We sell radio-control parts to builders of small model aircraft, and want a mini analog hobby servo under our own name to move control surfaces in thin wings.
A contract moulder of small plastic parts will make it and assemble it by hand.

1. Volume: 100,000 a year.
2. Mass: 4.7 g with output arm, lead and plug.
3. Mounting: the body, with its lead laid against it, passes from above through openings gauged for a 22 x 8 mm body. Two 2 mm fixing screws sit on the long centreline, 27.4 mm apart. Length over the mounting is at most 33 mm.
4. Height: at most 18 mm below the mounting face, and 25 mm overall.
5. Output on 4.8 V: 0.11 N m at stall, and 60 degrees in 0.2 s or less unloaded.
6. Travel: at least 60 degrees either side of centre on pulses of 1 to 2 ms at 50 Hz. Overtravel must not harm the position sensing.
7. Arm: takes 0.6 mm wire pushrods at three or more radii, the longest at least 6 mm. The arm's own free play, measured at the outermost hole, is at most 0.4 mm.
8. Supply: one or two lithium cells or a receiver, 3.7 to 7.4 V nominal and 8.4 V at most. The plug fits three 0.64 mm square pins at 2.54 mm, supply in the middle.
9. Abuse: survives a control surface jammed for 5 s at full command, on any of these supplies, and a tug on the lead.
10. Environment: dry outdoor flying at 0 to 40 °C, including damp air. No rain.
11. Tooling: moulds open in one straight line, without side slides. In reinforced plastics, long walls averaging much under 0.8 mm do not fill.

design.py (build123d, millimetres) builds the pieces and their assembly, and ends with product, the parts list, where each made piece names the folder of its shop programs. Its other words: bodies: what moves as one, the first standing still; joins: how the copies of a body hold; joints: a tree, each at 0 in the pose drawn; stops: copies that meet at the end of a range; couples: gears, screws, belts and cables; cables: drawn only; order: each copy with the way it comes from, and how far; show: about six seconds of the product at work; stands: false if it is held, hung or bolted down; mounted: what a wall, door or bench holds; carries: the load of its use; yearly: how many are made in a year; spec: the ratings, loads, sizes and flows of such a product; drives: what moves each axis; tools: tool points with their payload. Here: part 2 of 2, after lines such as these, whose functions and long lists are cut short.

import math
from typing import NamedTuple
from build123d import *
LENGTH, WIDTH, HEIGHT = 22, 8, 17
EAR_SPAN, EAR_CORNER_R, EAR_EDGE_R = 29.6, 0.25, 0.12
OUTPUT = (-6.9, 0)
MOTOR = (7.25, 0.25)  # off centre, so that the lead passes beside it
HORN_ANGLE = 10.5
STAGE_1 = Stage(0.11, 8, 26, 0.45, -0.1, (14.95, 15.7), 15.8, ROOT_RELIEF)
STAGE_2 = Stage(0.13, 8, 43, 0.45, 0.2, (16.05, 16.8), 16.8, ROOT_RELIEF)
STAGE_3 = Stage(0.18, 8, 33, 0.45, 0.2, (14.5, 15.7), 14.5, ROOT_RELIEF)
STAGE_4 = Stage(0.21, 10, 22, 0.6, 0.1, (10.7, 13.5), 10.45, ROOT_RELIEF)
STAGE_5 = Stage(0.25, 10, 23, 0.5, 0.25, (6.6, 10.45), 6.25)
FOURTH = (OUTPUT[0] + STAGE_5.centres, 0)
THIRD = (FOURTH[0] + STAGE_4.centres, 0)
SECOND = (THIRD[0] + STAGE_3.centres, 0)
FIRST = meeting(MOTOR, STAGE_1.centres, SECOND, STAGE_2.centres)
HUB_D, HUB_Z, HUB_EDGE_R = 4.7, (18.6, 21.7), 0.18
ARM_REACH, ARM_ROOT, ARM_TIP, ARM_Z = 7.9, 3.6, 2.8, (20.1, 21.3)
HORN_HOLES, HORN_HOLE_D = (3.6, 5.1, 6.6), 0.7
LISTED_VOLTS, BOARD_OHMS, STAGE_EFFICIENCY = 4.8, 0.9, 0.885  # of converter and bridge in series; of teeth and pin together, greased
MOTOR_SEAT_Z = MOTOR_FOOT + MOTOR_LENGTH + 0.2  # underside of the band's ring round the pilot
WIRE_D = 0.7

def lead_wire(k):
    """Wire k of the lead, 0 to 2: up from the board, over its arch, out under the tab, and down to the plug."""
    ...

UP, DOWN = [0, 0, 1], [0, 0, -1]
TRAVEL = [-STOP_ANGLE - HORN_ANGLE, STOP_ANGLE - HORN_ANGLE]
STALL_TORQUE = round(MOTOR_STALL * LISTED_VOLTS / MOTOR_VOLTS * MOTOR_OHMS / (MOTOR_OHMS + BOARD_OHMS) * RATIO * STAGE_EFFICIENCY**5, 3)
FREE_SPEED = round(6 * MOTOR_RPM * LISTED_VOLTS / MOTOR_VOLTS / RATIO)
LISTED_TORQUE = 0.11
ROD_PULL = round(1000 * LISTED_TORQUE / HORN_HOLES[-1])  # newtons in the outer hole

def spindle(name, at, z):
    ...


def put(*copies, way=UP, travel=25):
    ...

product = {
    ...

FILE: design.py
    "bodies": {
        "case": ["Bottom cup-1", "Middle case-1", "Upper band-1", "Lid-1"],
        "output": ["Output gear-1", "Horn-1", "Horn screw-1", "Potentiometer shaft-1"],
        "fourth gear": ["Fourth gear-1"],
        "third gear": ["Third gear-1"],
        "second gear": ["Second gear-1"],
        "first gear": ["First gear-1"],
        "rotor": ["Motor rotor-1", "Motor pinion-1"],
    },
    "joins": [
        ["Motor pinion-1", "Motor rotor-1", "press"],  # the flat carries the torque
        ["Horn-1", "Output gear-1", "press"],  # a light push onto the spline
        ["Motor-1", "Middle case-1", "press"],  # on crush ribs
        ["Potentiometer-1", "Middle case-1", "press"],  # on crush ribs, keyed by its flat
        ["Motor-1", "Board-1", "solder"],
        ["Potentiometer-1", "Board-1", "solder"],
        ["Fourth pin-1", "Middle case-1", "press"],
        ["Third pin-1", "Middle case-1", "press"],
        ["Second pin-1", "Upper band-1", "press"],
        ["First pin-1", "Upper band-1", "press"],
        # Both films are self-adhesive
        ["Insulating slip-1", "Board-1", "glue"],
        ["Label-1", "Lid-1", "glue"],
    ],
    "joints": [
        {**spindle("output", OUTPUT, HEIGHT), "range": TRAVEL},
        spindle("fourth gear", FOURTH, STAGE_4.wheel_z[0]),
        spindle("third gear", THIRD, STAGE_3.wheel_z[0]),
        spindle("second gear", SECOND, STAGE_2.wheel_z[0]),
        spindle("first gear", FIRST, STAGE_1.wheel_z[0]),
        spindle("rotor", MOTOR, MOTOR_SEAT_Z),
    ],
    "stops": [{"joint": "output", "at": end, "between": ["Output gear-1", "Upper band-1"]} for end in TRAVEL],
    "couples": [
        {"follows": "fourth gear", "drive": "output", "ratio": -STAGE_5.ratio, "between": ["Fourth gear-1", "Output gear-1"]},
        {"follows": "third gear", "drive": "fourth gear", "ratio": -STAGE_4.ratio, "between": ["Third gear-1", "Fourth gear-1"]},
        {"follows": "second gear", "drive": "third gear", "ratio": -STAGE_3.ratio, "between": ["Second gear-1", "Third gear-1"]},
        {"follows": "first gear", "drive": "second gear", "ratio": -STAGE_2.ratio, "between": ["First gear-1", "Second gear-1"]},
        {"follows": "rotor", "drive": "first gear", "ratio": -STAGE_1.ratio, "between": ["Motor pinion-1", "First gear-1"]},
    ],
    "drives": [{"joint": "output", "by": ["Motor-1", "Motor rotor-1"], "rated": round(STALL_TORQUE / 3, 3), "peak": STALL_TORQUE, "speed": FREE_SPEED, "brake": False}],
    "tools": [{"on": "Horn-1", "at": list(Vector(*OUTPUT, ARM_Z[1]) + Vector(0, -HORN_HOLES[-1]).rotate(Axis.Z, HORN_ANGLE)), "payload_kg": ROD_PULL / 10}],  # a pushrod's pull at stall, not a weight
    "carries": [{"on": ["Horn-1"], "newtons": ROD_PULL, "way": [1, 0, 0]}],
    # Supply: 3.7 to 7.4 V (8.4 at most) from the receiver, red plus and black minus, 0.32 A at stall on 4.8 V and 0.24 A on 8.4 V.
    # 5 V, 0.35 A of 0.5 A: from the board's step-down converter, which passes a lower supply straight through.
    # It feeds the bridge, the controller and the potentiometer.
    # So two cells give the motor no more than its rated voltage, and the teeth 7% more than the stall torque on 4.8 V.
    # Motor: two pins in the board, from the 1 A bridge. Potentiometer: three pins in the board, wiper to the controller.
    # Command: 1 to 2 ms pulses on the white wire. There is no brake or stop button: without pulses the bridge gives no current.
    "cables": [{"d": WIRE_D, "finish": f"{colour} plastic", "through": lead_wire(k)} for k, colour in enumerate(("black", "red", "white"))],
    "order": [
        put("Bottom cup-1"),
        {"group": "motor", "steps": [put("Motor-1", "Motor rotor-1"), put("Motor pinion-1")]},
        {"group": "electrics", "steps": [  # pins and lead are soldered in the open, one part after another
            put("Board-1"),
            put("Insulating slip-1"),
            put("Potentiometer-1", "Potentiometer shaft-1"),
            put("@motor"),
        ]},
        {"group": "chassis", "steps": [
            put("Middle case-1"),
            put("Third pin-1", "Fourth pin-1"),
            put("@electrics", way=DOWN),  # the lead goes up through the open bay ahead of it, and is then laid over the saddle into its slot
        ]},
        put("@chassis"),
        put("Thrust washer-1"),
        put("Output gear-1"),
        put("Fourth gear-1"),
        {"group": "band", "steps": [put("Upper band-1"), put("First pin-1", "Second pin-1")]},
        put("@band"),
        put("Third gear-1"),
        put("First gear-1"),
        put("Second gear-1"),
        put("Lid-1"),
        put(*[f"Case screw-{k}" for k in range(1, 5)]),
        put("Label-1"),
        put("Horn-1"),
        put("Horn screw-1"),
        put("Plug housing-1", *[f"Plug contact-{k}" for k in range(1, 4)]),  # the contacts come crimped to the lead, and are latched in the housing last
    ],
    "show": [
        {"move": {"output": 60 - HORN_ANGLE}, "seconds": 1},
        {"move": {"output": -60 - HORN_ANGLE}, "seconds": 1.6},
        {"move": {"output": 30 - HORN_ANGLE}, "seconds": 1.2},
        {"move": {"output": -30 - HORN_ANGLE}, "seconds": 1},
        {"move": {"output": 0}, "seconds": 1},
    ],
    "stands": False,
    "mounted": ["Lid-1"],  # screwed to the airframe by its ears
    "spec": {"size": [EAR_SPAN, None, HUB_Z[1]], "grams": 4.7, "volts": LISTED_VOLTS, "watts": 1.6, "loads": [{"joint": "output", "newton_metres": LISTED_TORQUE}]},
}
